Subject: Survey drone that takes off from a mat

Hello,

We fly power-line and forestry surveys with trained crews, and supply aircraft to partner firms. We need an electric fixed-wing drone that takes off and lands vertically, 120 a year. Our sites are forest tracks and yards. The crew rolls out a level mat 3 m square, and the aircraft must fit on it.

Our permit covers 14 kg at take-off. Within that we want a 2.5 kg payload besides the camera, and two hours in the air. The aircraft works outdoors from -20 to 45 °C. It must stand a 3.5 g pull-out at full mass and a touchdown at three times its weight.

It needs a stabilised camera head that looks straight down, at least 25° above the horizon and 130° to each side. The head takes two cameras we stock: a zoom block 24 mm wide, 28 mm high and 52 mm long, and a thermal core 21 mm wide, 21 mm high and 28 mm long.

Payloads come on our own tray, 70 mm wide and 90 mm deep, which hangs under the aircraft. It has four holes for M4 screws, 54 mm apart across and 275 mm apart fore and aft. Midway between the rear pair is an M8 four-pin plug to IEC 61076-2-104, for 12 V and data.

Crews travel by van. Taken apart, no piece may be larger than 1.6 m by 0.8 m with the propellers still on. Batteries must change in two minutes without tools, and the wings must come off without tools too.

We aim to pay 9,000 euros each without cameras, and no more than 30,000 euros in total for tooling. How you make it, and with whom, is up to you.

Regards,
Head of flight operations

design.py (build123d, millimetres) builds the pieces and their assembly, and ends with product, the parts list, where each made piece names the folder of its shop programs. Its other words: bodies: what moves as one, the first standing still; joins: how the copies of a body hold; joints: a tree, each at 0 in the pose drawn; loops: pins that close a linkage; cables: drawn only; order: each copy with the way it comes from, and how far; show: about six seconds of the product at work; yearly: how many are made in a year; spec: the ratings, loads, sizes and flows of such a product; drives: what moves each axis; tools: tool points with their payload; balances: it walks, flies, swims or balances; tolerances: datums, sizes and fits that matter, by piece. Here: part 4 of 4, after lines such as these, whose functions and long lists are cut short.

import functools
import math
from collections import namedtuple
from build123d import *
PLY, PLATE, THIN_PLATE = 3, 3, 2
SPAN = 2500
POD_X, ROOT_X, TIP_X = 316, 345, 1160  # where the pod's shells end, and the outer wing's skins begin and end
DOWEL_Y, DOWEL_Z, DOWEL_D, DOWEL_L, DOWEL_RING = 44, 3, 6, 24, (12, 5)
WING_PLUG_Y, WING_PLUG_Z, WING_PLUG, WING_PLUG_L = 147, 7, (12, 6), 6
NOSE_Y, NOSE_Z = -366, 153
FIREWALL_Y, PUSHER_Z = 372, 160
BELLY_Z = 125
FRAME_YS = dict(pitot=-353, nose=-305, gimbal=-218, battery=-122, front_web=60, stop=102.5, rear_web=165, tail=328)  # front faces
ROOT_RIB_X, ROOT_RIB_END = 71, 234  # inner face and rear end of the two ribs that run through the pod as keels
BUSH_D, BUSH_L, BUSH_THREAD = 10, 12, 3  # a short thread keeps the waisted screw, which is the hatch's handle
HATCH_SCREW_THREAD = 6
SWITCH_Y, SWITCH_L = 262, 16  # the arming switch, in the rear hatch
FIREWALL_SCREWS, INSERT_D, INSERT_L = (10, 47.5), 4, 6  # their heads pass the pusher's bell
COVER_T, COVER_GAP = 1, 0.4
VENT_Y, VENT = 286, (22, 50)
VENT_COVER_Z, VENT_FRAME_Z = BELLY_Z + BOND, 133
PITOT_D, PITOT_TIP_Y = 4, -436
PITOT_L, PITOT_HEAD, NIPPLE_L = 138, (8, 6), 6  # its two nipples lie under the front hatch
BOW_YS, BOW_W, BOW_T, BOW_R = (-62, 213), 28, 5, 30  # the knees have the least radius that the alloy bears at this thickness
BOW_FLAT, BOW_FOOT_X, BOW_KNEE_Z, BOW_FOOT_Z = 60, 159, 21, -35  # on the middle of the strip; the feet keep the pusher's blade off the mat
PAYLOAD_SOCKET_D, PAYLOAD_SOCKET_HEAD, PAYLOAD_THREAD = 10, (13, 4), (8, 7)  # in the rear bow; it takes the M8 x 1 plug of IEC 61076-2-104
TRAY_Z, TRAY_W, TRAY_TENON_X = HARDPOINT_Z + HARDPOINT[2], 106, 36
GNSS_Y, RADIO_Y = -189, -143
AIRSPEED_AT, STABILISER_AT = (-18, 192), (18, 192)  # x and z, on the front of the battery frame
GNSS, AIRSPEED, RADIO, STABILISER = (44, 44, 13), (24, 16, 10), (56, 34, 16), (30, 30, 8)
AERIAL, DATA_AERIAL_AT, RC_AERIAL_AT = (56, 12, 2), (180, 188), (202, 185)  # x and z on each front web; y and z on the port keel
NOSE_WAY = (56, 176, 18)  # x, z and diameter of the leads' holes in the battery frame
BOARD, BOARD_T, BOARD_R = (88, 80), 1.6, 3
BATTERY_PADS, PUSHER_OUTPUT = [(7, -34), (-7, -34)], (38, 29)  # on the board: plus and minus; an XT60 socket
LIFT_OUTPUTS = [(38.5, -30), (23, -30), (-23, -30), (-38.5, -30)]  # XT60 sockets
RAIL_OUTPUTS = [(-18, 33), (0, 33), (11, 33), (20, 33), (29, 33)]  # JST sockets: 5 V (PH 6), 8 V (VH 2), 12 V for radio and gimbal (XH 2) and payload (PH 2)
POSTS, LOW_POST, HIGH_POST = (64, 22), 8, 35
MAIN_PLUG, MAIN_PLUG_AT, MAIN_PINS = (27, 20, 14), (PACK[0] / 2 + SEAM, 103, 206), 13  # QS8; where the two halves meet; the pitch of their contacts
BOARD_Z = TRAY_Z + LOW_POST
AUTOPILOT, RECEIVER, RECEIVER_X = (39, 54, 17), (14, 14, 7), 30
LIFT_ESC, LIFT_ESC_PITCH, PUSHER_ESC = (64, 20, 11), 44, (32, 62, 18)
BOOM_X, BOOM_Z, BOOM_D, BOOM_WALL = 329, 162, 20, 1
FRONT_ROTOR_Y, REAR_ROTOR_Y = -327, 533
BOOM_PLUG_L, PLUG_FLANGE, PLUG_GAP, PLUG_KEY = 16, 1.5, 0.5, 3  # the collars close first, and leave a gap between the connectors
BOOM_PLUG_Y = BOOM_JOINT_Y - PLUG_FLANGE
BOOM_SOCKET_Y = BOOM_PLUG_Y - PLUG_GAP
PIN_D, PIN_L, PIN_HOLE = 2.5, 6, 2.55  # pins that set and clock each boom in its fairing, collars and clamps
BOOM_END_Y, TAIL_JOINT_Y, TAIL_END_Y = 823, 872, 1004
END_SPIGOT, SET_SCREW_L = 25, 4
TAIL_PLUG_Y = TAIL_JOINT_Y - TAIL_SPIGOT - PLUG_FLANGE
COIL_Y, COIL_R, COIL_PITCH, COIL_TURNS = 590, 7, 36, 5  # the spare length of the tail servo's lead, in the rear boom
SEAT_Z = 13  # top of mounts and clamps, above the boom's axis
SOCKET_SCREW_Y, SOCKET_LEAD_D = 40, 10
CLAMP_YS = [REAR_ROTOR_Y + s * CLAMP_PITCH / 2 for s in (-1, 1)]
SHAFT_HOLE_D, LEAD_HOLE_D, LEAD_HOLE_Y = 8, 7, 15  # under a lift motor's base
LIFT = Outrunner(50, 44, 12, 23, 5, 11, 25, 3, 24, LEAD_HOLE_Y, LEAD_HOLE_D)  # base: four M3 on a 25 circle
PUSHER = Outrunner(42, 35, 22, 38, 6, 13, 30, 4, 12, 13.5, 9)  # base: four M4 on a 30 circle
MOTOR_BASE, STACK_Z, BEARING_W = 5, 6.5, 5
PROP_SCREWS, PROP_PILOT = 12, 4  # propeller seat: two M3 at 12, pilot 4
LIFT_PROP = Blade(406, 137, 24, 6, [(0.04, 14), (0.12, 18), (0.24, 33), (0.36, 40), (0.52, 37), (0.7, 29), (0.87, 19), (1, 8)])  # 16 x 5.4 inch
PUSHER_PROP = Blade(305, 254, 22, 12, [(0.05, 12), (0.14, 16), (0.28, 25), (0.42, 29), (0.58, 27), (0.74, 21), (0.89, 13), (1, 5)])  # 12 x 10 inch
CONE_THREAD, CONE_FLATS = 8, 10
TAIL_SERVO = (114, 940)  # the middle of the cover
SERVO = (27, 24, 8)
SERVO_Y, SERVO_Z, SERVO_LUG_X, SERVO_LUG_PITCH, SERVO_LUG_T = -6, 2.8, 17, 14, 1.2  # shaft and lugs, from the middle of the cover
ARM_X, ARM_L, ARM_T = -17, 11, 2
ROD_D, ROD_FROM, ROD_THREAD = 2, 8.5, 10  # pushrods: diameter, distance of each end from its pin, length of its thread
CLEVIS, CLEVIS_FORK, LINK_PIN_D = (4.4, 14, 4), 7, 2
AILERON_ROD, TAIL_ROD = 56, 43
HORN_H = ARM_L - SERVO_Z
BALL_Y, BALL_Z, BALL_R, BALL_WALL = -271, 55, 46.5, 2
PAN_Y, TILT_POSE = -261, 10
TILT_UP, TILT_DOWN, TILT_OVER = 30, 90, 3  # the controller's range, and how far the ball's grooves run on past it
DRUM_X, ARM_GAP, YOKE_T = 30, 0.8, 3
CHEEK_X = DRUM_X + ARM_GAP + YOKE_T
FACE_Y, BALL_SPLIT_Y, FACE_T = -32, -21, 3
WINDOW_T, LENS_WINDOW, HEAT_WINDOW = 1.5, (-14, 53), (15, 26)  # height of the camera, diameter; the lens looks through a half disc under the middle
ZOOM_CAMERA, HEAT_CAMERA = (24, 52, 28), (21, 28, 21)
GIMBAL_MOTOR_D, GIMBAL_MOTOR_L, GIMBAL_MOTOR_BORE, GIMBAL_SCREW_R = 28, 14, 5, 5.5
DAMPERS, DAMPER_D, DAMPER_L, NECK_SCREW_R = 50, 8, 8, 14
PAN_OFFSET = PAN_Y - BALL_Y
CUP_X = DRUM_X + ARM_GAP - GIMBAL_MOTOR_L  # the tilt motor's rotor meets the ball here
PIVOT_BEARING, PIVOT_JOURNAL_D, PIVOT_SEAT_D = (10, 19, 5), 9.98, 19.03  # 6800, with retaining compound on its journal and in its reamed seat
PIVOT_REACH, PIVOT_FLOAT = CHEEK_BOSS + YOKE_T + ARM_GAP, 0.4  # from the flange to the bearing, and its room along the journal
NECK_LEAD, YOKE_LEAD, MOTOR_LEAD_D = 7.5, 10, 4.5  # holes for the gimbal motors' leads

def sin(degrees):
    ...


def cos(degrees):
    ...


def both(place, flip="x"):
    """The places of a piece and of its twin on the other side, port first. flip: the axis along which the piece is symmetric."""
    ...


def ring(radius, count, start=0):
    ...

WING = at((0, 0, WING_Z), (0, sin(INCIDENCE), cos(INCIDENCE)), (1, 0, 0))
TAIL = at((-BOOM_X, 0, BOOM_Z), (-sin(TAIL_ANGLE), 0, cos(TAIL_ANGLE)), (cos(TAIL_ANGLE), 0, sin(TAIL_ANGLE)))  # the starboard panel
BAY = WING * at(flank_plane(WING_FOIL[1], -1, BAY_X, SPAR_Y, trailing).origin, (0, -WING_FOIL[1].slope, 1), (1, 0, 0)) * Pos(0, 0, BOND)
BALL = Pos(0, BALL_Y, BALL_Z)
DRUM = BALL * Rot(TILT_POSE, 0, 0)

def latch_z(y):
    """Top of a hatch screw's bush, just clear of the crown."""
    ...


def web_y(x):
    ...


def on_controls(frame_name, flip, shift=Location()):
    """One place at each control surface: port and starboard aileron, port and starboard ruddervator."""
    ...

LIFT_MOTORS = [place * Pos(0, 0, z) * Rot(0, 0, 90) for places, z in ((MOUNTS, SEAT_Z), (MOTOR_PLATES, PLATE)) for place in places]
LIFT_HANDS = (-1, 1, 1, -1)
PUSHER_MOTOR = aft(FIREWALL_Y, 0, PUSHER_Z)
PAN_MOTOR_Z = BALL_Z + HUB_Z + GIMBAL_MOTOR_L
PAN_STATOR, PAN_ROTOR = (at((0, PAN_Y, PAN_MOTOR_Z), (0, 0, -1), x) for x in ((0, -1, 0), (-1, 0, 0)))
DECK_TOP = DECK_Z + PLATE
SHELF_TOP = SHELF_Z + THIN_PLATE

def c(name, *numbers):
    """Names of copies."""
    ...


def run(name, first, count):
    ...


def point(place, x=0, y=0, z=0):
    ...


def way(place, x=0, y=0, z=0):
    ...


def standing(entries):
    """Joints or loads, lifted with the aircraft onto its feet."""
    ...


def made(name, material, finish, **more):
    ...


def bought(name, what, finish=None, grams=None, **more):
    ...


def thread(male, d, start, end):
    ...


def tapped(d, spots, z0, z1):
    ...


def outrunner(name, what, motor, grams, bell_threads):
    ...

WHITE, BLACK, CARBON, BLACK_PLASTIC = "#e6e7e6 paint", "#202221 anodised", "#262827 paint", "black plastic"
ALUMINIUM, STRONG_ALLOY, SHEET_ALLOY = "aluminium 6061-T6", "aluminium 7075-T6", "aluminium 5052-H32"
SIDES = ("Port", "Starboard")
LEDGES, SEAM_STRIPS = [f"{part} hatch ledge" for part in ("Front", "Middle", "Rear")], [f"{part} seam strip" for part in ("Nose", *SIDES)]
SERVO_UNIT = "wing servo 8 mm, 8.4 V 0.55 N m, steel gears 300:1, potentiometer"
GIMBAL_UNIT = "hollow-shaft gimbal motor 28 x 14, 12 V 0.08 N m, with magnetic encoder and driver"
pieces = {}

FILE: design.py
for entry in [
    *[made(name, "PC", WHITE) for name in ("Pod lower shell", "Pod upper shell", "Front hatch", "Outer tail skin",
                                           *(f"{side} {skin} skin" for side in SIDES for skin in ("upper wing", "lower wing", "inner tail")))],
    *[made(name, "plywood", "birch") for name in ("Nose frame", "Gimbal frame", "Battery frame", "Front web", "Stop frame", "Rear web", "Tail frame", "Pod rib", "Tray bearer", "Battery tray",
                                                  "Avionics shelf", "Wing root rib", "Joiner rib", "Outer rib", "Dowel ring", "Aileron spar", "Hinge spar")],
    *[made(name, "PA12", WHITE) for name in ("Rear hatch", "Tail apex", "Tail socket", "Servo cover", "Horn", *(f"{side} {part}" for side in SIDES for part in ("boom fairing", "wing tip")))],
    *[made(name, "PA12", "white plastic") for name in ("Servo frame", "Bay rail", "Vent frame", "Spar block", "Pitot frame", "Hatch frame", "Motor box", "Tail nose strip", *LEDGES, *SEAM_STRIPS)],
    *[made(f"{side} {part} core", "foam", "#d9d6c4 plastic") for side in SIDES for part in ("nose", "rear")],  # rigid, with closed cells
    made("Socket grommet", "foam", "black rubber"),
    *[made(name, "PA12", "#1d1f1e paint") for name in ("Gimbal yoke", "Cheek cap", "Ball back", "Ball face")],
    *[made(name, "cedar", WHITE) for name in ("Port aileron", "Starboard aileron", "Ruddervator")],
    *[made(name, "PET", "#e6e7e6 plastic", flexible=True) for name in ("Aileron hinge", "Ruddervator hinge")],
    *[made(name, "stainless steel 304", "stainless steel", threads=[thread(True, ROD_D, (0, end, 0), (0, end + inward * ROD_THREAD, 0)) for end, inward in ((ROD_FROM, 1), (length - ROD_FROM, -1))])
      for name, length in (("Aileron pushrod", AILERON_ROD), ("Ruddervator pushrod", TAIL_ROD))],
    *[made(name, STRONG_ALLOY, CARBON) for name in ("Front boom", "Rear boom")],
    *[made(name, STRONG_ALLOY, BLACK) for name in ("Centre spar", "Wing joiner", "Tail spar")],
    *[made(name, ALUMINIUM, BLACK) for name in ("Front collar", "Rear collar", "Front motor mount", "Mount cap", "Boom clamp", "Motor plate", "Cone nut", "Gimbal neck", "Gimbal plate", "Firewall", "Main spar")],
    *[made(name, ALUMINIUM, "aluminium") for name in ("Latch block", "Hatch bush", "Payload deck", "Wing tongue", "Tilt pivot", "Pitot sleeve")],
    made("Hardpoint", SHEET_ALLOY, "aluminium"), made("Tail spigot", STRONG_ALLOY, BLACK),
    made("Boom end", ALUMINIUM, WHITE), made("Bay cover", SHEET_ALLOY, WHITE), made("Vent cover", SHEET_ALLOY, WHITE), made("Landing bow", STRONG_ALLOY, CARBON),
    made("Power board", "FR4", "green"),
    outrunner("Lift motor", "brushless outrunner motor 4412, 260 rpm/V, 12S 1200 W for 60 s, ball bearings 685", LIFT, (28, 110, 72), tapped(3, ring(PROP_SCREWS / 2, 2), LIFT.height, STACK_Z + LIFT.stack)),
    outrunner("Pusher motor", "brushless outrunner motor 3522, 230 rpm/V, 12S 1400 W, ball bearings 686", PUSHER, (26, 140, 105),
              [thread(True, PUSHER.shaft, (0, 0, PUSHER.height + PUSHER_PROP.hub_t + CONE_THREAD), (0, 0, PUSHER.height + 6))]),
    bought("Lift propeller CW", "carbon propeller 16 x 5.4 CW", "#333635 plastic", 28), bought("Lift propeller CCW", "carbon propeller 16 x 5.4 CCW", "#333635 plastic", 28),
    bought("Pusher propeller", "carbon pusher propeller 12 x 10", "#333635 plastic", 26),
    bought("Lift controller", "brushless motor controller 12S 60 A", BLACK, 42), bought("Pusher controller", "brushless motor controller 12S 115 A with heat sink", BLACK, 95),
    bought("Battery", "semi-solid lithium battery 6S 22.8 V 25 Ah 570 Wh, 180 A peak, with lifting loop, thermistor and a protection board that cuts off charging only", "#3b4a5e plastic", 1900),
    bought("Battery strap", "hook-and-loop strap 20 x 500", "black fabric", 9, material="fabric"),
    bought("Main socket", "QS8 socket 150 A, 300 A peak", BLACK_PLASTIC, 17), bought("Main plug", "QS8-S anti-spark plug 150 A, 300 A peak", BLACK_PLASTIC, 17),
    *[bought(f"{part} hatch seal", "self-adhesive EPDM foam tape 4 x 1.5", "black rubber", grams, material="foam") for part, grams in (("Front", 1), ("Rear", 0.5))],
    bought("Hatch screw", "captive knurled thumb screw M4 x 18, stainless", "stainless steel", 6, threads=[thread(True, 4, (0, 0, -BUSH_L), (0, 0, -BUSH_L - HATCH_SCREW_THREAD))]),
    bought("Payload socket", "M8 panel socket 4-pin 3 A IP67", BLACK_PLASTIC, 4),
    bought("Tail lead socket", "keyed round cable socket 3-pin 3 A", BLACK_PLASTIC, 2), bought("Tail lead plug", "keyed round plug 3-pin 3 A", BLACK_PLASTIC, 2),
    bought("Gimbal controller", "two-axis gimbal controller 12 V", BLACK_PLASTIC, 12), bought("Aerial", "self-adhesive dipole antenna 2.4 GHz", BLACK_PLASTIC, 2),
    bought("Boom socket", "keyed round socket, 3 x 40 A and 3 signal contacts", BLACK_PLASTIC, 8), bought("Boom plug", "keyed round plug, 3 x 40 A and 3 signal contacts", BLACK_PLASTIC, 8),
    bought("Wing socket", "keyed servo socket 3-pin 3 A", "green plastic", 1), bought("Wing plug", "keyed servo plug 3-pin 3 A", "green plastic", 1),
    bought("Autopilot", "autopilot 5 V with two inertial units and barometer, on damping foam", "#3a3d40 plastic", 45), bought("Radio receiver", "RC radio receiver 5 V", BLACK_PLASTIC, 4),
    bought("Arming switch", "arming switch with lamp 5 V", "red plastic", 4), bought("Satellite receiver", "GNSS receiver with compass 5 V", BLACK_PLASTIC, 32),
    bought("Airspeed sensor", "differential pressure sensor 5 V", "#3a3d40 plastic", 6), bought("Data radio", "data and video radio 12 V 5 W", "aluminium", 55),
    bought("Pitot tube", "pitot-static tube 4 x 138 with two hose nipples", "stainless steel", 10),
    bought("Servo case", SERVO_UNIT, "#3a3d40 plastic", 10), bought("Servo arm", SERVO_UNIT, BLACK_PLASTIC, 1),
    bought("Clevis", "stainless clevis M2", "stainless steel", 1.3, threads=[thread(False, ROD_D, (0, CLEVIS[1], 0), (0, CLEVIS_FORK, 0))]),
    bought("Clevis pin", "grooved clevis pin 2 x 6, stainless", "stainless steel", 0.2), bought("Rod keeper", "DIN6799 1.5"), bought("Clevis lock nut", "ISO4032 M2"),
    bought("Gimbal motor stator", GIMBAL_UNIT, BLACK, 26, threads=tapped(2.5, ring(GIMBAL_SCREW_R, 3), 0, 3.8)),
    bought("Gimbal motor rotor", GIMBAL_UNIT, BLACK, 18, threads=tapped(2.5, ring(GIMBAL_SCREW_R, 3), GIMBAL_MOTOR_L, GIMBAL_MOTOR_L - 3.8)),
    bought("Gimbal damper", "rubber bobbin mount 8 x 8, M3 stud and M3 nut", "black rubber", 1.5, threads=[thread(True, 3, (0, 0, 0), (0, 0, -4)), thread(False, 3, (0, 0, DAMPER_L), (0, 0, 3))]),
    bought("Tilt bearing inner ring", "BEARING 6800"), bought("Tilt bearing outer ring", "BEARING 6800"),
    bought("Zoom camera", "zoom camera block 10x, 12 V, with inertial sensor", BLACK_PLASTIC, 75), bought("Thermal camera", "thermal camera core 640 x 512", BLACK_PLASTIC, 24),
    bought("Lens window", "coated glass window, half of a disc 53 x 1.5", "#0e1412 plastic", 4.1, material="glass"), bought("Thermal window", "coated germanium window 26 x 1.5", "#6b3c12 plastic", 4.2, material="glass"),
    *[bought(name, f"hexagon standoff M3 x {length}, male-female", "brass", length / 8, threads=[thread(True, 3, (0, 0, 0), (0, 0, -5)), thread(False, 3, (0, 0, length), (0, 0, length - 6))])
      for name, length in (("Low post", LOW_POST), ("High post", HIGH_POST))],
    bought("Thumb screw", "knurled nylon thumb screw DIN 653 M4 x 16", "#e6e7e6 plastic", 1, threads=[thread(True, 4, (0, 0, 0), (0, 0, -16))]),
    bought("Wing dowel", f"ISO2338 {DOWEL_D}x{DOWEL_L}"), bought("Set screw, thread lock", "ISO4026 M3x4"), bought("Deck screw, thread lock", "ISO7380 M3x6"), bought("Gimbal screw, thread lock", "ISO7380 M2.5x6"),
    *[{name: {"bought": size, "finish": "blackened steel"}} for name, size in (("Bow screw, nylon patch", "ISO7380 M4x12"), ("Pusher screw, thread lock", "ISO4762 M4x8"), ("Collar screw, nylon patch", "ISO4762 M3x8"),
      ("Motor screw, thread lock", "ISO4762 M3x8"), ("Clamp screw, thread lock", "ISO4762 M3x10"), ("Propeller screw, thread lock", "ISO4762 M3x10"),
      ("Firewall screw, nylon patch", "ISO4762 M3x8"), ("Cap screw, thread lock", "ISO7380 M2.5x6"), ("Shell screw", "TAPPING 2.2x6"))],
    bought("Cover screw", "TAPPING 2.2x6"), bought("Servo screw", "TAPPING 2.2x6"), bought("Bow washer", "ISO7089 M4"), bought("Keel washer", "ISO7089 M3"),
    bought("Boom pin", f"ISO2338 {PIN_D}x{PIN_L}"), bought("Tail screw, nylon patch", "ISO10642 M3x6"), bought("Keel screw, thread lock", "ISO7380 M3x8"), bought("Box insert", f"INSERT M3x{INSERT_L}"),
]:
    pieces.update(entry)

ROTORS = ("port front rotor", "starboard front rotor", "port rear rotor", "starboard rear rotor")
PROPELLERS = ("Lift propeller CW-1", "Lift propeller CCW-1", "Lift propeller CCW-2", "Lift propeller CW-2")
SURFACES = ("port aileron", "starboard aileron", "port ruddervator", "starboard ruddervator")
FLAPS = ("Port aileron-1", "Starboard aileron-1", "Ruddervator-1", "Ruddervator-2")
TAPES = c("Aileron hinge", 1, 2) + c("Ruddervator hinge", 1, 2)
RODS = c("Aileron pushrod", 1, 2) + c("Ruddervator pushrod", 1, 2)
LINK_ENDS = ("Clevis", "Clevis lock nut", "Clevis pin", "Rod keeper")
TOP_SKINS = [f"{side} upper wing skin-1" for side in SIDES] + c("Outer tail skin", 1, 2)
BOTTOM_SKINS = [f"{side} {skin} skin-1" for skin in ("lower wing", "inner tail") for side in SIDES]
FAIRINGS = [f"{side} boom fairing-1" for side in SIDES]
SHELLS = ["Pod lower shell-1", "Pod upper shell-1"]
RIBS = ("Joiner rib", "Outer rib")
HINGES, SERVOS, LINKS, HORNS = (on_controls(name, flip) for name, flip in (("hinge", "y"), ("servo", "y"), ("link", "z"), ("horn", "y")))
SERVO_RANGES, FLAP_RANGES = (40, 40, 30, 30), (23, 23, 26, 26)  # the ailerons go at least 20 each way, the ruddervators 22

bodies = {"frame": SHELLS[:1], "pusher": ["Pusher motor bell-1", "Pusher propeller-1", "Cone nut-1"],
          "yoke": ["Gimbal yoke-1", "Gimbal motor rotor-1", "Gimbal motor stator-2", "Tilt pivot-1", "Tilt bearing inner ring-1", *c("Cheek cap", 1, 2), *run("Gimbal screw, thread lock", 4, 6), *run("Shell screw", 1, 9)],
          "ball": ["Ball back-1", "Ball face-1", "Gimbal motor rotor-2", "Tilt bearing outer ring-1", "Zoom camera-1", "Thermal camera-1", "Lens window-1", "Thermal window-1",
                   *run("Gimbal screw, thread lock", 10, 3), *run("Shell screw", 10, 4)]}
joints = [{"name": "pusher", "type": "hinge", "on": "frame", "moves": "pusher", "at": point(PUSHER_MOTOR, z=STACK_Z), "axis": [0, 1, 0]},
          {"name": "gimbal pan", "type": "hinge", "on": "frame", "moves": "yoke", "at": point(PAN_STATOR, z=5), "axis": [0, 0, 1], "range": [-150, 150]},
          {"name": "gimbal tilt", "type": "hinge", "on": "yoke", "moves": "ball", "at": point(BALL), "axis": [1, 0, 0], "range": [-TILT_UP - TILT_POSE, TILT_DOWN - TILT_POSE]}]
drives = [{"joint": "pusher", "by": ["Pusher motor stator-1", "Pusher motor bell-1"], "rated": 0.9, "peak": 1.6, "speed": 9500 * 6},
          *[{"joint": name, "by": [f"Gimbal motor stator-{n}", f"Gimbal motor rotor-{n}"], "rated": 0.08, "peak": 0.15, "speed": 120} for n, name in ((1, "gimbal pan"), (2, "gimbal tilt"))]]
loops = []
for k, (rotor, surface) in enumerate(zip(ROTORS, SURFACES)):
    n = k + 1
    bodies[rotor] = [f"Lift motor bell-{n}", PROPELLERS[k], *run("Propeller screw, thread lock", 2 * k + 1, 2)]
    joints.append({"name": rotor, "type": "hinge", "on": "frame", "moves": rotor, "at": point(LIFT_MOTORS[k], z=STACK_Z), "axis": [0, 0, 1]})
    drives.append({"joint": rotor, "by": [f"Lift motor stator-{n}", f"Lift motor bell-{n}"], "rated": 0.7, "peak": 1.3, "speed": 9000 * 6})
    axis = way(HINGES[k], x=1)
    bodies.update({surface: [FLAPS[k], f"Horn-{n}"], f"{surface} servo": [f"Servo arm-{n}"], f"{surface} rod": [RODS[k], *(f"{name}-{m}" for name in LINK_ENDS for m in (n, n + 4))]})
    joints += [{"name": f"{surface} servo", "type": "hinge", "on": "frame", "moves": f"{surface} servo", "at": point(on_controls("servo", "x", Pos(ARM_X / 2, SERVO_Y, SERVO_Z))[k]), "axis": axis,
                "range": [-SERVO_RANGES[k], SERVO_RANGES[k]]},
               {"name": f"{surface} rod", "type": "hinge", "on": f"{surface} servo", "moves": f"{surface} rod", "at": point(LINKS[k]), "axis": axis},
               {"name": surface, "type": "hinge", "on": "frame", "moves": surface, "at": point(HINGES[k], x=100), "axis": axis, "range": [-FLAP_RANGES[k], FLAP_RANGES[k]], "flexes": TAPES[k]}]
    loops.append({"between": [f"{surface} rod", surface], "at": point(HORNS[k], z=-HORN_H), "axis": axis})
    drives.append({"joint": f"{surface} servo", "by": [f"Servo case-{n}", f"Servo arm-{n}"], "rated": 0.3, "peak": 0.55, "speed": 500})


def bonded(firsts, seconds):
    return [[a, b, "glue"] for a in firsts for b in seconds]


KEELS = c("Pod rib", 1, 2)
POD_FRAMES = ["Battery frame-1", "Pitot frame-1", "Rear web-1", *c("Front web", 1, 2), *KEELS, "Motor box-1", *(f"{name}-1" for name in SEAM_STRIPS)]
# "press" at the plugs is the grip of their sprung contacts, and "tie" the hook-and-loop straps
joins = [
    *bonded(SHELLS[:1], [SHELLS[1], *c("Hardpoint", 1, 2), "Tray bearer-1", "Vent frame-1", *run("Bay rail", 1, 4)]), *bonded(SHELLS, [*POD_FRAMES, *FAIRINGS]),
    *bonded(["Nose frame-1", "Gimbal frame-1"], [SHELLS[0], *c(LEDGES[0])]), *bonded(["Tail frame-1"], [SHELLS[0], *c(LEDGES[2])]), *bonded(["Stop frame-1"], [SHELLS[0], *KEELS]),
    *bonded(["Centre spar-1"], [*KEELS, *FAIRINGS]), *bonded(["Battery tray-1"], ["Hardpoint-1", *c("Tray bearer", 1, 2), "Battery frame-1", "Stop frame-1"]),
    *bonded(KEELS, [*c("Hardpoint", 1, 2), "Battery frame-1", "Rear web-1"]), *bonded(["Hardpoint-2"], ["Payload socket-1"]), *bonded(KEELS[:1], ["Aerial-3"]),
    *bonded(["Motor box-1"], ["Tail frame-1"]), *[[insert, "Motor box-1", "press"] for insert in run("Box insert", 1, 4)],
    *bonded(SHELLS[1:], [f"{name}-1" for name in LEDGES]), *bonded(["Front hatch seal-1"], [f"{name}-1" for name in LEDGES[:2]]), *bonded(["Rear hatch seal-1"], c(LEDGES[2])),
    *bonded(["Battery frame-1"], ["Airspeed sensor-1", "Gimbal controller-1"]), *bonded(["Pitot frame-1"], ["Nose seam strip-1"]),
    *bonded(["Payload deck-1"], ["Nose frame-1", "Gimbal frame-1", "Battery frame-1", "Satellite receiver-1", "Data radio-1"]), *bonded(["Pitot sleeve-1"], ["Pitot frame-1", "Pitot tube-1"]),
    *bonded(["Avionics shelf-1"], ["Autopilot-1", "Radio receiver-1"]), *bonded(["Vent frame-1"], ["Pusher controller-1"]),
    *[[f"Latch block-{n}", name, "glue"] for n, name in enumerate(("Gimbal frame-1", "Battery frame-1", "Stop frame-1", "Rear web-1", "Tail frame-1"), 1)],
    *bonded(["Front hatch-1"], [*c("Hatch bush", 1, 2, 3), "Hatch frame-1"]), *bonded(["Rear hatch-1"], [*c("Hatch bush", 4, 5), "Arming switch-1"]),
    *[[strap, pack, "tie"] for strap in c("Battery strap", 1, 2) for pack in c("Battery", 1, 2)], *bonded(["Battery tray-1"], c("Battery strap", 1, 2)),
    *bonded(["Ball face-1"], ["Zoom camera-1", "Thermal camera-1", "Lens window-1", "Thermal window-1"]), *bonded(["Ball back-1"], ["Tilt bearing outer ring-1"]),
    ["Tilt pivot-1", "Tilt bearing inner ring-1", "glue"],
]
for k, side in enumerate(SIDES):
    n = k + 1
    wing_skins, tail_skins = [TOP_SKINS[k], BOTTOM_SKINS[k]], [TOP_SKINS[k + 2], BOTTOM_SKINS[k + 2]]
    joins += [
        *bonded([f"Bay cover-{n}"], run("Lift controller", 2 * k + 1, 2)), *bonded([FAIRINGS[k]], [f"Front boom-{n}"]), *bonded([f"Socket grommet-{n}"], [FAIRINGS[k], f"Wing socket-{n}"]),
        *bonded([f"Battery-{n}"], [f"Main socket-{n}"]), [f"Main plug-{n}", f"Main socket-{n}", "press"], *bonded([f"Front web-{n}"], [KEELS[k], f"Aerial-{n}"]),
        *[[pin, seat, "glue"] for pin, seat in zip(run("Boom pin", 5 * k + 1, 5), [FAIRINGS[k], f"Front collar-{n}", f"Rear collar-{n}", *run("Boom clamp", 2 * k + 1, 2)])],
        *bonded([f"Front boom-{n}"], run("Boom pin", 5 * k + 1, 2)), *bonded([f"Rear boom-{n}"], run("Boom pin", 5 * k + 3, 3)),
        *bonded([f"Tail spigot-{n}"], [f"Tail socket-{n}", f"Tail lead plug-{n}"]), [f"Tail lead plug-{n}", f"Tail lead socket-{n}", "press"],
        *bonded([f"Front boom-{n}"], [f"Front collar-{n}", f"Boom socket-{n}"]), *bonded([f"Rear boom-{n}"], [f"Rear collar-{n}", f"Boom plug-{n}", f"Boom end-{n}"]),
        [f"Front motor mount-{n}", f"Front boom-{n}", "glue"], *[[clamp, f"Rear boom-{n}", "clamp"] for clamp in run("Boom clamp", 2 * k + 1, 2)],
        *bonded(wing_skins, [f"{side} wing tip-1", f"{side} nose core-1", f"{side} rear core-1", *(f"{name}-{n}" for name in ("Wing root rib", *RIBS, "Main spar", "Aileron spar"))]),
        *bonded([f"Wing root rib-{n}"], [f"{name}-{n}" for name in ("Wing joiner", "Wing dowel", "Wing tongue", "Wing plug", "Dowel ring")]), *bonded([f"Dowel ring-{n}"], [f"Wing dowel-{n}"]),
        *bonded([f"Joiner rib-{n}"], [f"Wing joiner-{n}"]), *bonded([f"Spar block-{n}"], [f"{name}-{n}" for name in ("Main spar", "Wing joiner", "Wing root rib", "Joiner rib")]),
        *bonded(tail_skins, ["Tail apex-1", f"Tail socket-{n}", f"Hinge spar-{n}", f"Tail nose strip-{n}"]), *bonded([f"Tail spar-{n}"], ["Tail apex-1", f"Tail socket-{n}", f"Tail nose strip-{n}"]),
    ]
for k in range(4):
    n = k + 1
    joins += [*bonded([BOTTOM_SKINS[k]], [TOP_SKINS[k], f"Servo frame-{n}"]), *bonded([TAPES[k]], [TOP_SKINS[k], FLAPS[k]]), *bonded([FLAPS[k]], [f"Horn-{n}"]),
              *[[f"Rod keeper-{m}", f"Clevis pin-{m}", "snap"] for m in (n, n + 4)]]

ABOVE, BELOW, AHEAD, ASTERN, PORT, STARBOARD = [0, 0, 1], [0, 0, -1], [0, -1, 0], [0, 1, 0], [1, 0, 0], [-1, 0, 0]


def put(copies, source=None, travel=30, **more):
    return {"put": [copies] if isinstance(copies, str) else list(copies), **({"from": source, "travel": travel} if source else {}), **more}


def group(name, *steps):
    return {"group": name, "steps": list(steps)}


def motor_unit(name, n):
    return [f"{name} base-{n}", f"{name} stator-{n}", *c(f"{name} bearing", 2 * n - 1, 2 * n), f"{name} bell-{n}"]


def linkage_steps(k):
    """A control surface, its servo and their link."""
    n, inward, along = k + 1, way(SERVOS[k], z=1), way(SERVOS[k], x=1)
    outward, over, ends = [-v for v in inward], way(HINGES[k], z=1), ((n, way(LINKS[k], y=-1)), (n + 4, way(LINKS[k], y=1)))
    return [put(FLAPS[k], over), put(TAPES[k], over, 10), put(f"Horn-{n}", outward, 15),
            group(f"servo {n}", put(f"Servo cover-{n}"), put([f"Servo case-{n}", f"Servo arm-{n}"], inward), put(run("Servo screw", 17 + 2 * k, 2), inward, 10)),
            put(f"@servo {n}", outward), put(run("Servo screw", 4 * k + 1, 4), outward, 10),
            group(f"link {n}", put(RODS[k]), *[put(f"{name}-{m}", end, 10) for name in ("Clevis lock nut", "Clevis") for m, end in ends]),
            put(f"@link {n}", outward, 15), put(c("Clevis pin", n, n + 4), along, 8), *[put(f"Rod keeper-{m}", end, 4) for m, end in ends]]


def wing_steps(k):
    n, up, out = k + 1, way(WING, z=1), [1 - 2 * k, 0, 0]
    return [group(f"{SIDES[k]} wing", put(BOTTOM_SKINS[k]), put([f"Servo frame-{n}", f"Main spar-{n}", f"Aileron spar-{n}"], up), put(f"Spar block-{n}", up),
                  group(f"root rib {n}", put(f"Wing root rib-{n}"), put([f"Wing tongue-{n}", f"Wing plug-{n}", f"Wing dowel-{n}"], out), put(f"Dowel ring-{n}", out)), put(f"@root rib {n}", up),
                  put([f"{name}-{n}" for name in RIBS], up), put(f"Wing joiner-{n}", [-out[0], 0, 0], 200), put([f"{SIDES[k]} {part} core-1" for part in ("nose", "rear")], up),
                  put(TOP_SKINS[k], up), put(f"{SIDES[k]} wing tip-1", out), *linkage_steps(k)),
            put(f"@{SIDES[k]} wing", out, 170), put(f"Thumb screw-{n}", up)]


def tail_steps(k):
    n, panel = k + 1, both(TAIL, "y")[k]
    up, down_panel = way(panel, z=1), way(panel, x=-1)
    return [put(f"Tail spar-{n}", down_panel),
            group(f"tail panel {n}", put(BOTTOM_SKINS[k + 2]), put([f"Servo frame-{n + 2}", f"Hinge spar-{n}", f"Tail nose strip-{n}"], up), put(TOP_SKINS[k + 2], up)),
            put(f"@tail panel {n}", down_panel, 320), put(f"Tail socket-{n}", down_panel), *linkage_steps(k + 2),
            put(f"Tail spigot-{n}", AHEAD), put(f"Tail lead plug-{n}", AHEAD), put(f"Tail lead socket-{n}", AHEAD, 10)]


def front_boom_steps(k):
    n, out = k + 1, [1 - 2 * k, 0, 0]
    return [group(f"fairing {n}", put(FAIRINGS[k]), put(f"Socket grommet-{n}", out, 10), put(f"Wing socket-{n}", out, 10)), put(f"@fairing {n}", out, 50), put(f"Front boom-{n}", AHEAD, 310),
            put(f"Front collar-{n}", ASTERN, 50), put(run("Boom pin", 5 * k + 1, 2), ABOVE, 10), put(f"Boom socket-{n}", ASTERN),
            group(f"front motor {n}", put(f"Front motor mount-{n}"), put(motor_unit("Lift motor", n), ABOVE), put(run("Motor screw, thread lock", 9 + 4 * k, 4), BELOW), put(f"Mount cap-{n}", BELOW, 10),
                  put(run("Cap screw, thread lock", 2 * k + 1, 2), BELOW, 10)),
            put(f"@front motor {n}", AHEAD), put(f"Set screw, thread lock-{n}", ABOVE, 10),
            group(f"controllers {n}", put(f"Bay cover-{n}"), put(run("Lift controller", 2 * k + 1, 2), way(BAY, z=1))), put(f"@controllers {n}", way(BAY, z=-1)),
            put(run("Cover screw", 4 * k + 1, 4), way(BAY, z=-1), 10)]


def rear_boom_steps(k):
    n = k + 1
    return [group(f"rear boom {n}", put(f"Rear boom-{n}"), put([f"Rear collar-{n}", f"Boom plug-{n}"], AHEAD, 60), put(run("Boom clamp", 2 * k + 1, 2), ASTERN, 340), put(f"Boom end-{n}", ASTERN),
                  put(run("Boom pin", 5 * k + 3, 3), ABOVE, 10),
                  group(f"rear motor {n}", put(f"Motor plate-{n}"), put(motor_unit("Lift motor", n + 2), ABOVE), put(run("Motor screw, thread lock", 17 + 4 * k, 4), BELOW, 15)),
                  put(f"@rear motor {n}", ABOVE), put(run("Motor screw, thread lock", 4 * k + 1, 4), ABOVE, 15), put(run("Clamp screw, thread lock", 2 * k + 1, 2), [1, 0, 0], 15)),
            put(f"@rear boom {n}", ASTERN), *[put(run("Collar screw, nylon patch", 4 * k + first, 2), path=[[0, 12, 0], [0, 0, z]]) for first, z in ((1, 50), (3, -40))]]


LOOKING = way(DRUM, y=-1)
order = [
    put(SHELLS[0]), put(["Vent frame-1", *run("Bay rail", 1, 4), *(f"{side} seam strip-1" for side in SIDES)], ABOVE, 120),
    # keels, frames and hardpoints slot and screw together on the bench, and go into the shell as one
    group("pod frames", put("Stop frame-1"), put("Latch block-3", ASTERN), put("Battery tray-1", AHEAD), put(["Tray bearer-1", "Hardpoint-1"], BELOW, 50), put("Tray bearer-2", ABOVE),
          put(KEELS[0], PORT), put("Hardpoint-2", STARBOARD), put(KEELS[1], STARBOARD), put("Payload socket-1", ABOVE),
          *[put(c(name, n, n + 1, n + 4, n + 5), side, 15) for n, side in ((1, PORT), (3, STARBOARD)) for name in ("Keel washer", "Keel screw, thread lock")],
          put("Front web-1", PORT, 15), put("Front web-2", STARBOARD, 15),
          put("Rear web-1", ABOVE, 120), put(["Battery frame-1", "Latch block-4", *c("Aerial", 1, 2)], AHEAD, 15), put("Latch block-2", ASTERN), put("Aerial-3", STARBOARD),
          group("nose frames", put("Payload deck-1"), put("Gimbal frame-1", ASTERN, 130), put("Nose frame-1", AHEAD), put("Latch block-1", ASTERN)), put("@nose frames", AHEAD),
          group("pitot", put("Nose seam strip-1"), put("Pitot frame-1", AHEAD), put("Pitot sleeve-1", AHEAD), put("Pitot tube-1", ASTERN, 100)), put("@pitot", AHEAD, 180)),
    put("@pod frames", ABOVE, 120),
    group("motor box", put("Motor box-1"), put(run("Box insert", 1, 4), ASTERN, 10), put("Tail frame-1", AHEAD), put("Latch block-5", AHEAD)), put("@motor box", ABOVE, 120),
    group("upper shell", put(SHELLS[1]), *[put(f"{name}-1", BELOW, 90) for name in LEDGES], put(["Front hatch seal-1", "Rear hatch seal-1"], ABOVE, 70)), put("@upper shell", ABOVE, 120),
    put("Centre spar-1", PORT, 2 * ROOT_X), put(c("Landing bow", 1, 2), BELOW), put(run("Bow washer", 1, 8), BELOW, 5), put(run("Bow screw, nylon patch", 1, 8), BELOW, 15),
    *front_boom_steps(0), *front_boom_steps(1),
    group("pusher motor", put("Firewall-1"), put(motor_unit("Pusher motor", 1), ASTERN), put(run("Pusher screw, thread lock", 1, 4), AHEAD, 15)),
    put("@pusher motor", ASTERN), put(run("Firewall screw, nylon patch", 1, 4), ASTERN, 50),
    put("Vent cover-1", BELOW), put(run("Cover screw", 9, 4), BELOW, 10), put("Pusher controller-1", path=[[0, 0, 20], [0, -15, 0], [0, 0, 100]]), put(run("Low post", 1, 4), ABOVE, 120), put("Power board-1", ABOVE, 120),
    put(run("High post", 1, 4), ABOVE, 120), put("Avionics shelf-1", ABOVE, 80), put(run("Deck screw, thread lock", 1, 4), ABOVE, 80), put(["Autopilot-1", "Radio receiver-1"], ABOVE, 80),
    put("Satellite receiver-1", path=[[0, 0, 5], [0, 14, 0], [0, 0, 120]]), put(["Data radio-1", *run("Gimbal damper", 1, 4)], ABOVE, 120),
    put(["Airspeed sensor-1", "Gimbal controller-1"], path=[[0, -5, 0], [0, 0, 80]]),
    put("Gimbal plate-1", ABOVE, 100), put(run("Deck screw, thread lock", 5, 4), ABOVE, 100),
    group("gimbal", put("Gimbal neck-1"), put(["Gimbal motor stator-1", "Gimbal motor rotor-1"], BELOW), put(run("Gimbal screw, thread lock", 1, 3), ABOVE), put("Gimbal yoke-1", BELOW), put(run("Gimbal screw, thread lock", 4, 3), BELOW, 100),
          group("ball", put("Ball back-1"), put(["Gimbal motor stator-2", "Gimbal motor rotor-2"], [1, 0, 0]), put(run("Gimbal screw, thread lock", 10, 3), [-1, 0, 0], 60),
                put(["Tilt bearing inner ring-1", "Tilt bearing outer ring-1"], [-1, 0, 0], 10)),
          put("@ball", BELOW, 100), put(run("Gimbal screw, thread lock", 7, 3), [1, 0, 0], 10), put("Tilt pivot-1", [-1, 0, 0], 15), put(run("Shell screw", 7, 3), [-1, 0, 0], 10),
          put("Cheek cap-1", [1, 0, 0]), put(run("Shell screw", 1, 3), [1, 0, 0], 15), put("Cheek cap-2", [-1, 0, 0]), put(run("Shell screw", 4, 3), [-1, 0, 0], 15),
          group("cameras", put("Ball face-1"), put(["Lens window-1", "Thermal window-1"], LOOKING, 10), put(["Zoom camera-1", "Thermal camera-1"], way(DRUM, y=1))),
          put("@cameras", LOOKING, 80), put(run("Shell screw", 10, 4), LOOKING, 20)),
    put("@gimbal", BELOW, 40), put(run("Deck screw, thread lock", 9, 4), ABOVE, 100),
    *rear_boom_steps(0), *rear_boom_steps(1),
    group("tail", put("Tail apex-1"), *tail_steps(0), *tail_steps(1)), put("@tail", ASTERN, 65), *[put(c("Tail screw, nylon patch", k + 1, k + 3), way(both(TAIL, "y")[k], x=-1), 10) for k in (0, 1)],
    *wing_steps(0), *wing_steps(1),
    *[step for n in (1, 2) for step in (group(f"pack {n}", put(f"Battery-{n}"), put(f"Main socket-{n}", ASTERN)), put(f"@pack {n}", ABOVE, 120))],
    put(c("Battery strap", 1, 2), in_place="threaded"), put(c("Main plug", 1, 2), path=[[0, 6.5, 0], [0, 0, 60]]),
    group("front hatch", put("Front hatch-1"), put("Hatch frame-1", BELOW), put(c("Hatch bush", 1, 2, 3), ABOVE, 15)), put("@front hatch", ABOVE, 60),
    group("rear hatch", put("Rear hatch-1"), put([*c("Hatch bush", 4, 5), "Arming switch-1"], ABOVE, 20)), put("@rear hatch", ABOVE, 60),
    put(run("Hatch screw", 1, 5), ABOVE), put(PROPELLERS, ABOVE), put(run("Propeller screw, thread lock", 1, 8), ABOVE, 15), put("Pusher propeller-1", ASTERN), put("Cone nut-1", ASTERN, 15),
]

# Rails. 45.6 V: two 6S packs in series, through the 150 A anti-spark plugs (the hard stop) and the board's shunt, 8 AWG;
#   53 A in hover at 14 kg, 4 x 26 + 31 = 135 A with all five motors at full throttle, 4 x 35 + 39 = 179 A for an instant at their peak torque.
#   The packs' own boards watch the cells and stop a charge; they never cut the supply in flight.
#   Five XT60 outputs feed the motor controllers: a 40 A fuse and 14 AWG with phases of 16 AWG for a lift motor; 50 A, 12 and 14 AWG for the pusher.
#   Two 5 kW surge diodes clamp the bus under 87 V; a limiter holds the three converters under their 60 V meanwhile, and each has a fuse of its own.
# 5 V 3 A (board): autopilot, and through it satellite receiver, airspeed sensor, radio receiver and arming switch.
# 8 V 3 A, 3.5 A peak (board): the autopilot's servo rail; a three-core lead to each servo, with its own potentiometer, 0.8 A stalled.
# 12 V 3 A (board): data radio; gimbal controller, whose lead runs on through the motors, with their drivers and encoders, to the cameras;
#   and, behind a 1.5 A fuse, the payload socket, which also has a data lead from the autopilot.
# The 8 V, 12 V and payload outputs have pitches of 3.96, 2.5 and 2, so that their leads can't be swapped; they bear 10, 3 and 2 A.
# Coaxial leads join the data radio to an aerial in each centre wing, and the radio receiver to one on the port keel.
# The autopilot has a signal lead to each controller; the arming switch and the radio's stop command cut these, and the controllers brake.
# Signal and sensor leads are drawn with fewer cores than they have, and without their small plugs or the motors' bullet plugs
# Where a lead passes a metal edge it is sleeved and set in silicone, which is not drawn
RED, DARK, BLUE, ORANGE = "red silicone", "black silicone", "blue silicone", "orange silicone"
MAIN_WIRE, PUSHER_WIRE, FEED_WIRE, PHASE_WIRE, SIGNAL_LEAD, COAX, PAYLOAD_WIRE, FINE_WIRE, HOSE = 6.5, 4.3, 3.2, 2.6, 2, 1.8, 1.5, 1, 3  # outside diameters
PAIR, PHASES = (RED, DARK), (RED, DARK, BLUE)


def harness(d, colours, corners, bodies=None, side=1):
    """Wires that lie side by side along straights between corners, with round bends; side -1 mirrors them to starboard."""
    corners = [Vector(side * x, y, z - BOW_FOOT_Z) for x, y, z in corners]
    legs = [b - a for a, b in zip(corners, corners[1:])]
    ways = [leg.normalized() for leg in legs]
    across = ways[0].cross(Vector(0, 1, 0) if abs(ways[0].Z) > 0.9 else Vector(0, 0, 1)).normalized()
    spread = (d + 0.1) / 2 / sin(180 / len(colours)) if colours[1:] else 0
    stations = [(0, corners[0], ways[0], across)]
    for k, (a, b) in enumerate(zip(ways, ways[1:]), 1):
        room = min(legs[k - 1].length * (0.48 if k > 1 else 0.9), legs[k].length * (0.48 if k < len(legs) - 1 else 0.9))
        cut = min(max((5 * d + spread) * math.tan(math.radians(a.get_angle(b)) / 2), d), room)
        stations.append((k, corners[k] - a * cut, a, across))
        across -= (a + b) * across.dot(b) / (1 + a.dot(b))
        stations.append((k, corners[k] + b * cut, b, across))
    stations.append((len(legs), corners[-1], ways[-1], across))
    return [{"d": d, "finish": colour, "through": [[bodies[k] if bodies else "frame", [round(v, 2) for v in spot + (normal * u + along.cross(normal) * v)], [round(v, 3) for v in along]]
                                                   for k, spot, along, normal in stations]}
            for colour, (u, v) in zip(colours, ring(spread, len(colours)))]


def on_board(spot, rise=0):
    return spot[0], BOW_YS[1] + spot[1], BOARD_Z + BOARD_T + rise


def servo_end(k):
    """The last corners of the lead of a port servo."""
    frame = on_controls("servo", "x")[k]
    inward = -1 if k == 0 else 1
    return [point(frame, inward * x, 8, 5.6) for x in (34, SERVO[0] / 2)]


def side_cables(side):
    (main_x, _, main_z), pad = MAIN_PLUG_AT, BATTERY_PADS[0]
    outer, inner = LIFT_OUTPUTS[:2]
    front_esc, rear_esc = (BAY * Pos(0, s * LIFT_ESC_PITCH / 2, COVER_T + LIFT_ESC[2] / 2) for s in (-1, 1))
    reach, pin_x, (aerial_x, aerial_z) = LIFT_ESC[0] / 2, main_x + MAIN_PINS / 2, DATA_AERIAL_AT
    boom = lambda y, z=0, x=0: (BOOM_X + x, y, BOOM_Z + z)
    pilot = lambda x, y, z=SHELF_TOP + 8: [(AUTOPILOT[0] / 2, y, z), (x, y, z)]
    # a coil lets the socket of the tail's lead come right out of the boom's end, to be plugged and unplugged
    slack = [boom(COIL_Y + COIL_PITCH * turn / 360, -COIL_R * cos(turn), COIL_R * sin(turn)) for turn in range(0, 360 * COIL_TURNS + 1, 60)]
    runs = [
        (MAIN_WIRE, PAIR[side < 0:][:1], [(pin_x, MAIN_PLUG_BACK, main_z), (pin_x, 142, main_z), on_board(pad, 36), on_board(pad)]),
        (FEED_WIRE, PAIR, [on_board(outer), on_board(outer, 35), (outer[0] + 4, 147, 176), (150, 145, 179), point(rear_esc, -reach - 20), point(rear_esc, -reach)]),
        (FEED_WIRE, PAIR, [on_board(inner), on_board(inner, 27), (inner[0], 150, 160), (42, 122, 148), (80, 121, 148), (96, 98, 170), (130, 94, 181), point(front_esc, -reach - 20), point(front_esc, -reach)]),
        (SIGNAL_LEAD, [ORANGE], [*pilot(30, 191), (30, 141, 183), (150, 138, 183), point(rear_esc, -reach - 20, -6), point(rear_esc, -reach, -6)]),
        (SIGNAL_LEAD, [ORANGE], [*pilot(28, 191, SHELF_TOP + 4), (28, 165, 178), (14, 140, 160), (38, 116, 150), (78, 116, 151), (93, 92, 173), (130, 88, 182), point(front_esc, -reach - 20, -6, 2), point(front_esc, -reach, -6, 2)]),
        (PHASE_WIRE, PHASES, [point(front_esc, reach), (300, 95, 184), boom(90, 22), boom(68), boom(FRONT_ROTOR_Y + SOCKET_SCREW_Y - 5, -1.5), boom(FRONT_ROTOR_Y + LEAD_HOLE_Y, -1.5), boom(FRONT_ROTOR_Y + LEAD_HOLE_Y, SEAT_Z + STACK_Z)]),
        (PHASE_WIRE, PHASES, [point(rear_esc, reach), (300, 137, 181), boom(136, 22), boom(156), boom(BOOM_SOCKET_Y - BOOM_PLUG_L)]),
        (PHASE_WIRE, PHASES, [boom(BOOM_PLUG_Y + BOOM_PLUG_L), boom(REAR_ROTOR_Y - LEAD_HOLE_Y), boom(REAR_ROTOR_Y - LEAD_HOLE_Y, SEAT_Z + PLATE + STACK_Z)]),
        (SIGNAL_LEAD, [ORANGE], [*pilot(33, 194), (33, 151, 183), (290, 154, 182), point(WING, 318, WING_PLUG_Y + 1, WING_PLUG_Z + 4), point(WING, ROOT_X - WING_PLUG_L, WING_PLUG_Y, WING_PLUG_Z)]),
        (SIGNAL_LEAD, [ORANGE], [point(WING, ROOT_X + WING_PLUG_L, WING_PLUG_Y, WING_PLUG_Z), *servo_end(0)]),
        (SIGNAL_LEAD, [ORANGE], [*pilot(36, 197), (36, 155, 182), (190, 156.5, 181), (300, 156.5, 181), boom(152, 17), boom(164, 5), boom(BOOM_SOCKET_Y - BOOM_PLUG_L, 5)]),
        (SIGNAL_LEAD, [ORANGE], [boom(BOOM_PLUG_Y + BOOM_PLUG_L, -5), boom(CLAMP_YS[1], -5), *slack, boom(BOOM_END_Y - END_SPIGOT - 10), boom(TAIL_PLUG_Y - BOOM_PLUG_L)]),
        (SIGNAL_LEAD, [ORANGE], [boom(TAIL_PLUG_Y + BOOM_PLUG_L), boom(TAIL_SERVO[1] + 2), point(both(TAIL, "z")[0], 50, TAIL_SERVO[1] + 4), *servo_end(2)]),
        (COAX, [DARK], [(aerial_x, FRAME_YS["front_web"] - AERIAL[2], aerial_z), (aerial_x, 35, aerial_z), (86, -30, aerial_z), *round_packs(181),
                        (NOSE_WAY[0], RADIO_Y - 10, 181), (22, RADIO_Y - 10, 172), (22, RADIO_Y - 10, RADIO_TOP)]),
    ]
    return [wire for d, colours, corners in runs for wire in harness(d, colours, corners, side=side)]


def round_packs(z):
    """Corners through a keel's front hole, between the packs and the battery frame."""
    return [(82, -92, z), (NOSE_WAY[0], -109, z)]


def to_nose(side, lane):
    """Corners from the rear web's window, outside a keel and through the battery frame; lane: how far this lead lies above the lowest."""
    corners = [(32, 150, 152), (56, 128, 151), (84, 127, 153), (86, 100, 176), (88, 40, 180), *round_packs(171), (NOSE_WAY[0], -136, 171)]
    return [(side * x, y, z + lane) for x, y, z in corners]


def on_panel(unit, x, z, reach=14):
    """The last corners of a lead to the front of a unit on the battery frame."""
    (middle_x, middle_z), size = unit
    return [(middle_x + x, FRAME_YS["battery"] - size[2] - ahead, middle_z + z) for ahead in (reach, 0)]


def round_drum(angle):
    """A point in the yoke's groove."""
    radius = math.sqrt((BALL_R + 2.1) ** 2 - PAN_OFFSET**2)
    return point(BALL, radius * sin(angle), PAN_OFFSET, radius * cos(angle))


AUTOPILOT_FRONT, AUTOPILOT_REAR, AUTOPILOT_TOP = BOW_YS[1] - AUTOPILOT[1] / 2, BOW_YS[1] + AUTOPILOT[1] / 2, SHELF_TOP + AUTOPILOT[2]
PUSHER_ESC_TOP, PUSHER_ESC_REAR = VENT_FRAME_Z + PUSHER_ESC[2], VENT_Y + PUSHER_ESC[1] / 2
MAIN_PLUG_BACK, RADIO_TOP = MAIN_PLUG_AT[1] + MAIN_PLUG[1], DECK_TOP + RADIO[2]
AIRSPEED_UNIT, STABILISER_UNIT = (AIRSPEED_AT, AIRSPEED), (STABILISER_AT, STABILISER)
TO_PAYLOAD = [(29, 262, TRAY_Z + 2), (29, 237, TRAY_Z + 2), (2.2, 237, TRAY_Z + 2), (2.2, BOW_YS[1] + PAYLOAD_SOCKET_D / 2, TRAY_Z + 2)]
CAP_ROOM = CHEEK_X + 5
cables = [
    *side_cables(1), *side_cables(-1),
    *harness(MAIN_WIRE, [BLUE], [(s * (MAIN_PLUG_AT[0] - MAIN_PINS / 2), MAIN_PLUG_BACK + y, MAIN_PLUG_AT[2]) for s, y in ((1, 0), (1, 25), (-1, 25), (-1, 0))]),
    *harness(PUSHER_WIRE, PAIR, [on_board(PUSHER_OUTPUT), on_board(PUSHER_OUTPUT, 34), (6, 268, 175), (6, 268, PUSHER_ESC_TOP)]),
    *harness(SIGNAL_LEAD, [ORANGE], [(-1, AUTOPILOT_REAR, SHELF_TOP + 4), (-8, 264, SHELF_TOP + 4), (-8, 264, PUSHER_ESC_TOP)]),

    *harness(FEED_WIRE, PHASES, [(0, y, PUSHER_Z - PUSHER.window_r) for y in (PUSHER_ESC_REAR, FIREWALL_Y + STACK_Z)]),
    *[wire for spot, x, colours in ((RAIL_OUTPUTS[0], -13, [DARK]), (RAIL_OUTPUTS[1], 3, PAIR))
      for wire in harness(SIGNAL_LEAD, colours, [on_board(spot), on_board(spot, 16), (x, 253, 168), (x, 253, SHELF_TOP + 8), (x, AUTOPILOT_REAR, SHELF_TOP + 8)])],
    *harness(FINE_WIRE, PAIR, [(8, BOW_YS[1], AUTOPILOT_TOP), (8, BOW_YS[1], AUTOPILOT_TOP + 8), (RECEIVER_X, BOW_YS[1], AUTOPILOT_TOP + 8), (RECEIVER_X, BOW_YS[1], SHELF_TOP + RECEIVER[2])]),
    *harness(FINE_WIRE, PAIR, [(-12, AUTOPILOT_FRONT + 12, AUTOPILOT_TOP), *[(x, y, AUTOPILOT_TOP + 6) for x, y in ((-12, AUTOPILOT_FRONT + 12), (-12, 290), (0, 290), (0, SWITCH_Y))],
                               (0, SWITCH_Y, latch_z(SWITCH_Y) - SWITCH_L)]),  # with slack to lay the hatch aside
    *harness(COAX, [DARK], [(x, BOW_YS[1], SHELF_TOP + 4) for x in (RECEIVER_X + RECEIVER[0] / 2, ROOT_RIB_X - AERIAL[2])]),
    *harness(SIGNAL_LEAD, PAIR, [on_board(RAIL_OUTPUTS[2]), on_board(RAIL_OUTPUTS[2], 22), (20, 200, 162), (31, 188, 160), *to_nose(1, 0), (52, RADIO_Y - 8, DECK_TOP + 8), (RADIO[0] / 2, RADIO_Y - 8, DECK_TOP + 8)]),
    *harness(SIGNAL_LEAD, PAIR, [on_board(RAIL_OUTPUTS[3]), on_board(RAIL_OUTPUTS[3], 27), (20, 200, 167), (31, 188, 165), *to_nose(1, 4.5), *on_panel(STABILISER_UNIT, 10, -4, 16)]),
    *harness(PAYLOAD_WIRE, PAIR, [on_board(RAIL_OUTPUTS[4]), on_board(RAIL_OUTPUTS[4], 20), (*TO_PAYLOAD[0][:2], BOARD_Z + BOARD_T + 20), *TO_PAYLOAD]),
    *harness(FINE_WIRE, PAIR, [(AUTOPILOT[0] / 2, 234, SHELF_TOP + 4), *[(29, y, SHELF_TOP + 4) for y in (234, 262)], *TO_PAYLOAD], side=-1),
    *[wire for y, lane, end in ((206, 0, [(-52, RADIO_Y - 8, DECK_TOP + 8), (-RADIO[0] / 2, RADIO_Y - 8, DECK_TOP + 8)]),
                                (210, 2.5, [(-30, -170, 168), (0, GNSS_Y, 168), (0, GNSS_Y, DECK_TOP + GNSS[2])]),
                                (214, 5, on_panel(AIRSPEED_UNIT, -7, -3)))
      for wire in harness(FINE_WIRE, PAIR, [(-AUTOPILOT[0] / 2, y, SHELF_TOP + 5), (-46 - lane, y, SHELF_TOP + 5), (-46 - lane, 180, 156 + lane), *to_nose(-1, lane), *end])],
    *harness(HOSE, ["clear silicone"] * 2, [(0, PITOT_TIP_Y + PITOT_L, NOSE_Z), (0, -287, NOSE_Z), (-12, -268, 166), (-14, -215, 180), *on_panel(AIRSPEED_UNIT, 4, 0, 30)]),
    *harness(FINE_WIRE, PAIR, [(8, RADIO_Y - 1, RADIO_TOP), *on_panel(STABILISER_UNIT, -10, -9)]),
    *harness(SIGNAL_LEAD, PAIR, [*on_panel(STABILISER_UNIT, 0, 0, 30)[::-1], (0, -225, 172), (0, PAN_Y + NECK_LEAD, 168), (0, PAN_Y + NECK_LEAD, PAN_MOTOR_Z)]),
    *harness(FINE_WIRE, PAIR, [*on_panel(STABILISER_UNIT, -8, 6, 30)[::-1], (0, -225, 178), (0, PAN_Y, 174), (0, PAN_Y, PAN_MOTOR_Z + 4), point(BALL, 0, PAN_OFFSET, 47.6), *map(round_drum, (12, 24, 34)),
                                   point(BALL, CHEEK_X - 2.3, PAN_OFFSET, 34), point(BALL, CHEEK_X - 2.3, PAN_OFFSET, 27), point(BALL, CAP_ROOM - 2.5, PAN_OFFSET, 18), point(BALL, CAP_ROOM, 0, YOKE_LEAD + 6),
                                   point(BALL, CAP_ROOM, 0, YOKE_LEAD), point(BALL, DRUM_X + ARM_GAP, 0, YOKE_LEAD)], ["frame"] * 5 + ["yoke"] * 10),
    *harness(FINE_WIRE, PAIR, [point(BALL, DRUM_X + ARM_GAP, 0, YOKE_LEAD), point(BALL, CAP_ROOM + 1, 0, YOKE_LEAD), point(BALL, CAP_ROOM + 1), point(DRUM, CUP_X, 0, 1), point(DRUM, 8, 0, 3),
                                   point(DRUM, 2, 8, 6), point(DRUM, 0, 12, LENS_WINDOW[0] + ZOOM_CAMERA[2] / 2)], ["yoke"] * 3 + ["ball"] * 4),
    *harness(FINE_WIRE, PAIR, [point(DRUM, -6, y, z) for y, z in ((10, LENS_WINDOW[0] + ZOOM_CAMERA[2] / 2), (10, HEAT_WINDOW[0]), (FACE_Y + FACE_T + HEAT_CAMERA[1], HEAT_WINDOW[0]))], ["ball"] * 3),
]


def spin(turns):
    return {rotor: hand * turns * 360 for rotor, hand in zip(ROTORS, LIFT_HANDS)}


def throws(aileron, port_tail, starboard_tail):
    return {f"{surface} servo": angle for surface, angle in zip(SURFACES, (aileron, aileron, port_tail, starboard_tail))}


product = {
    "name": "VTOL fixed-wing drone",
    "yearly": 120,
    "pieces": pieces, "bodies": bodies, "joins": joins, "joints": standing(joints), "loops": standing(loops), "drives": drives, "cables": cables, "order": order,
    "balances": True,
    # A payload bolts to the two spare M4 threads in each bow, on either side of the centre of mass, and plugs into the rear bow's socket
    "tools": [{"on": f"Landing bow-{n}", "at": [0, y, BELLY_Z - BOW_T - BOW_FOOT_Z], "payload_kg": 2.5 / 2} for n, y in enumerate(BOW_YS, 1)],
    "show": [
        {"move": {**spin(4), "gimbal tilt": 75}, "seconds": 1.5, "steady": True},
        {"move": {**spin(8), "pusher": 1440, **throws(0, 25, 25), "gimbal tilt": 30}, "seconds": 1.5, "steady": True},
        {"move": {"pusher": 2880, **throws(35, 25, -25), "gimbal pan": 120}, "seconds": 1.2, "steady": True},
        {"move": {"pusher": 4320, **throws(-35, -25, 25), "gimbal pan": -120, "gimbal tilt": -20}, "seconds": 1.5, "steady": True},
        {"move": {**spin(11), "pusher": 5040, **throws(0, 0, 0), "gimbal pan": 0, "gimbal tilt": 0}, "seconds": 1.2, "steady": True}],
    "tolerances": {"Tilt pivot": {"general": "ISO 2768-mK", "features": [{"at": [PIVOT_JOURNAL_D / 2, 0, PIVOT_REACH + 2], "size": "h8"}]}},
    # The cables, about 0.4 kg, are not in the mass of the pieces
    "spec": {"grams": 11500, "size": [SPAN, TAIL_END_Y - FRONT_ROTOR_Y + LIFT_PROP.d / 2, 330 - BOW_FOOT_Z], "volts": 45.6, "run_hours": 2, "celsius": [-20, 45], "use": "outdoor",
             # Each outer wing in a pull-out of 3.5 g at 14 kg, and each lift motor at full thrust. In flight both sides act at once against
             # the aircraft's own mass, through main spar, block, joiner and centre spar; here each load stands alone
             "loads": standing([*[{"on": f"Main spar-{n}", "newtons": 131, "way": ABOVE, "at": point(WING, s * 724, web_y(724), 5)} for n, s in ((1, 1), (2, -1))],
                       *[{"on": f"Lift motor base-{n}", "newtons": 52, "way": ABOVE, "at": point(motor)} for n, motor in enumerate(LIFT_MOTORS, 1)]])},
}
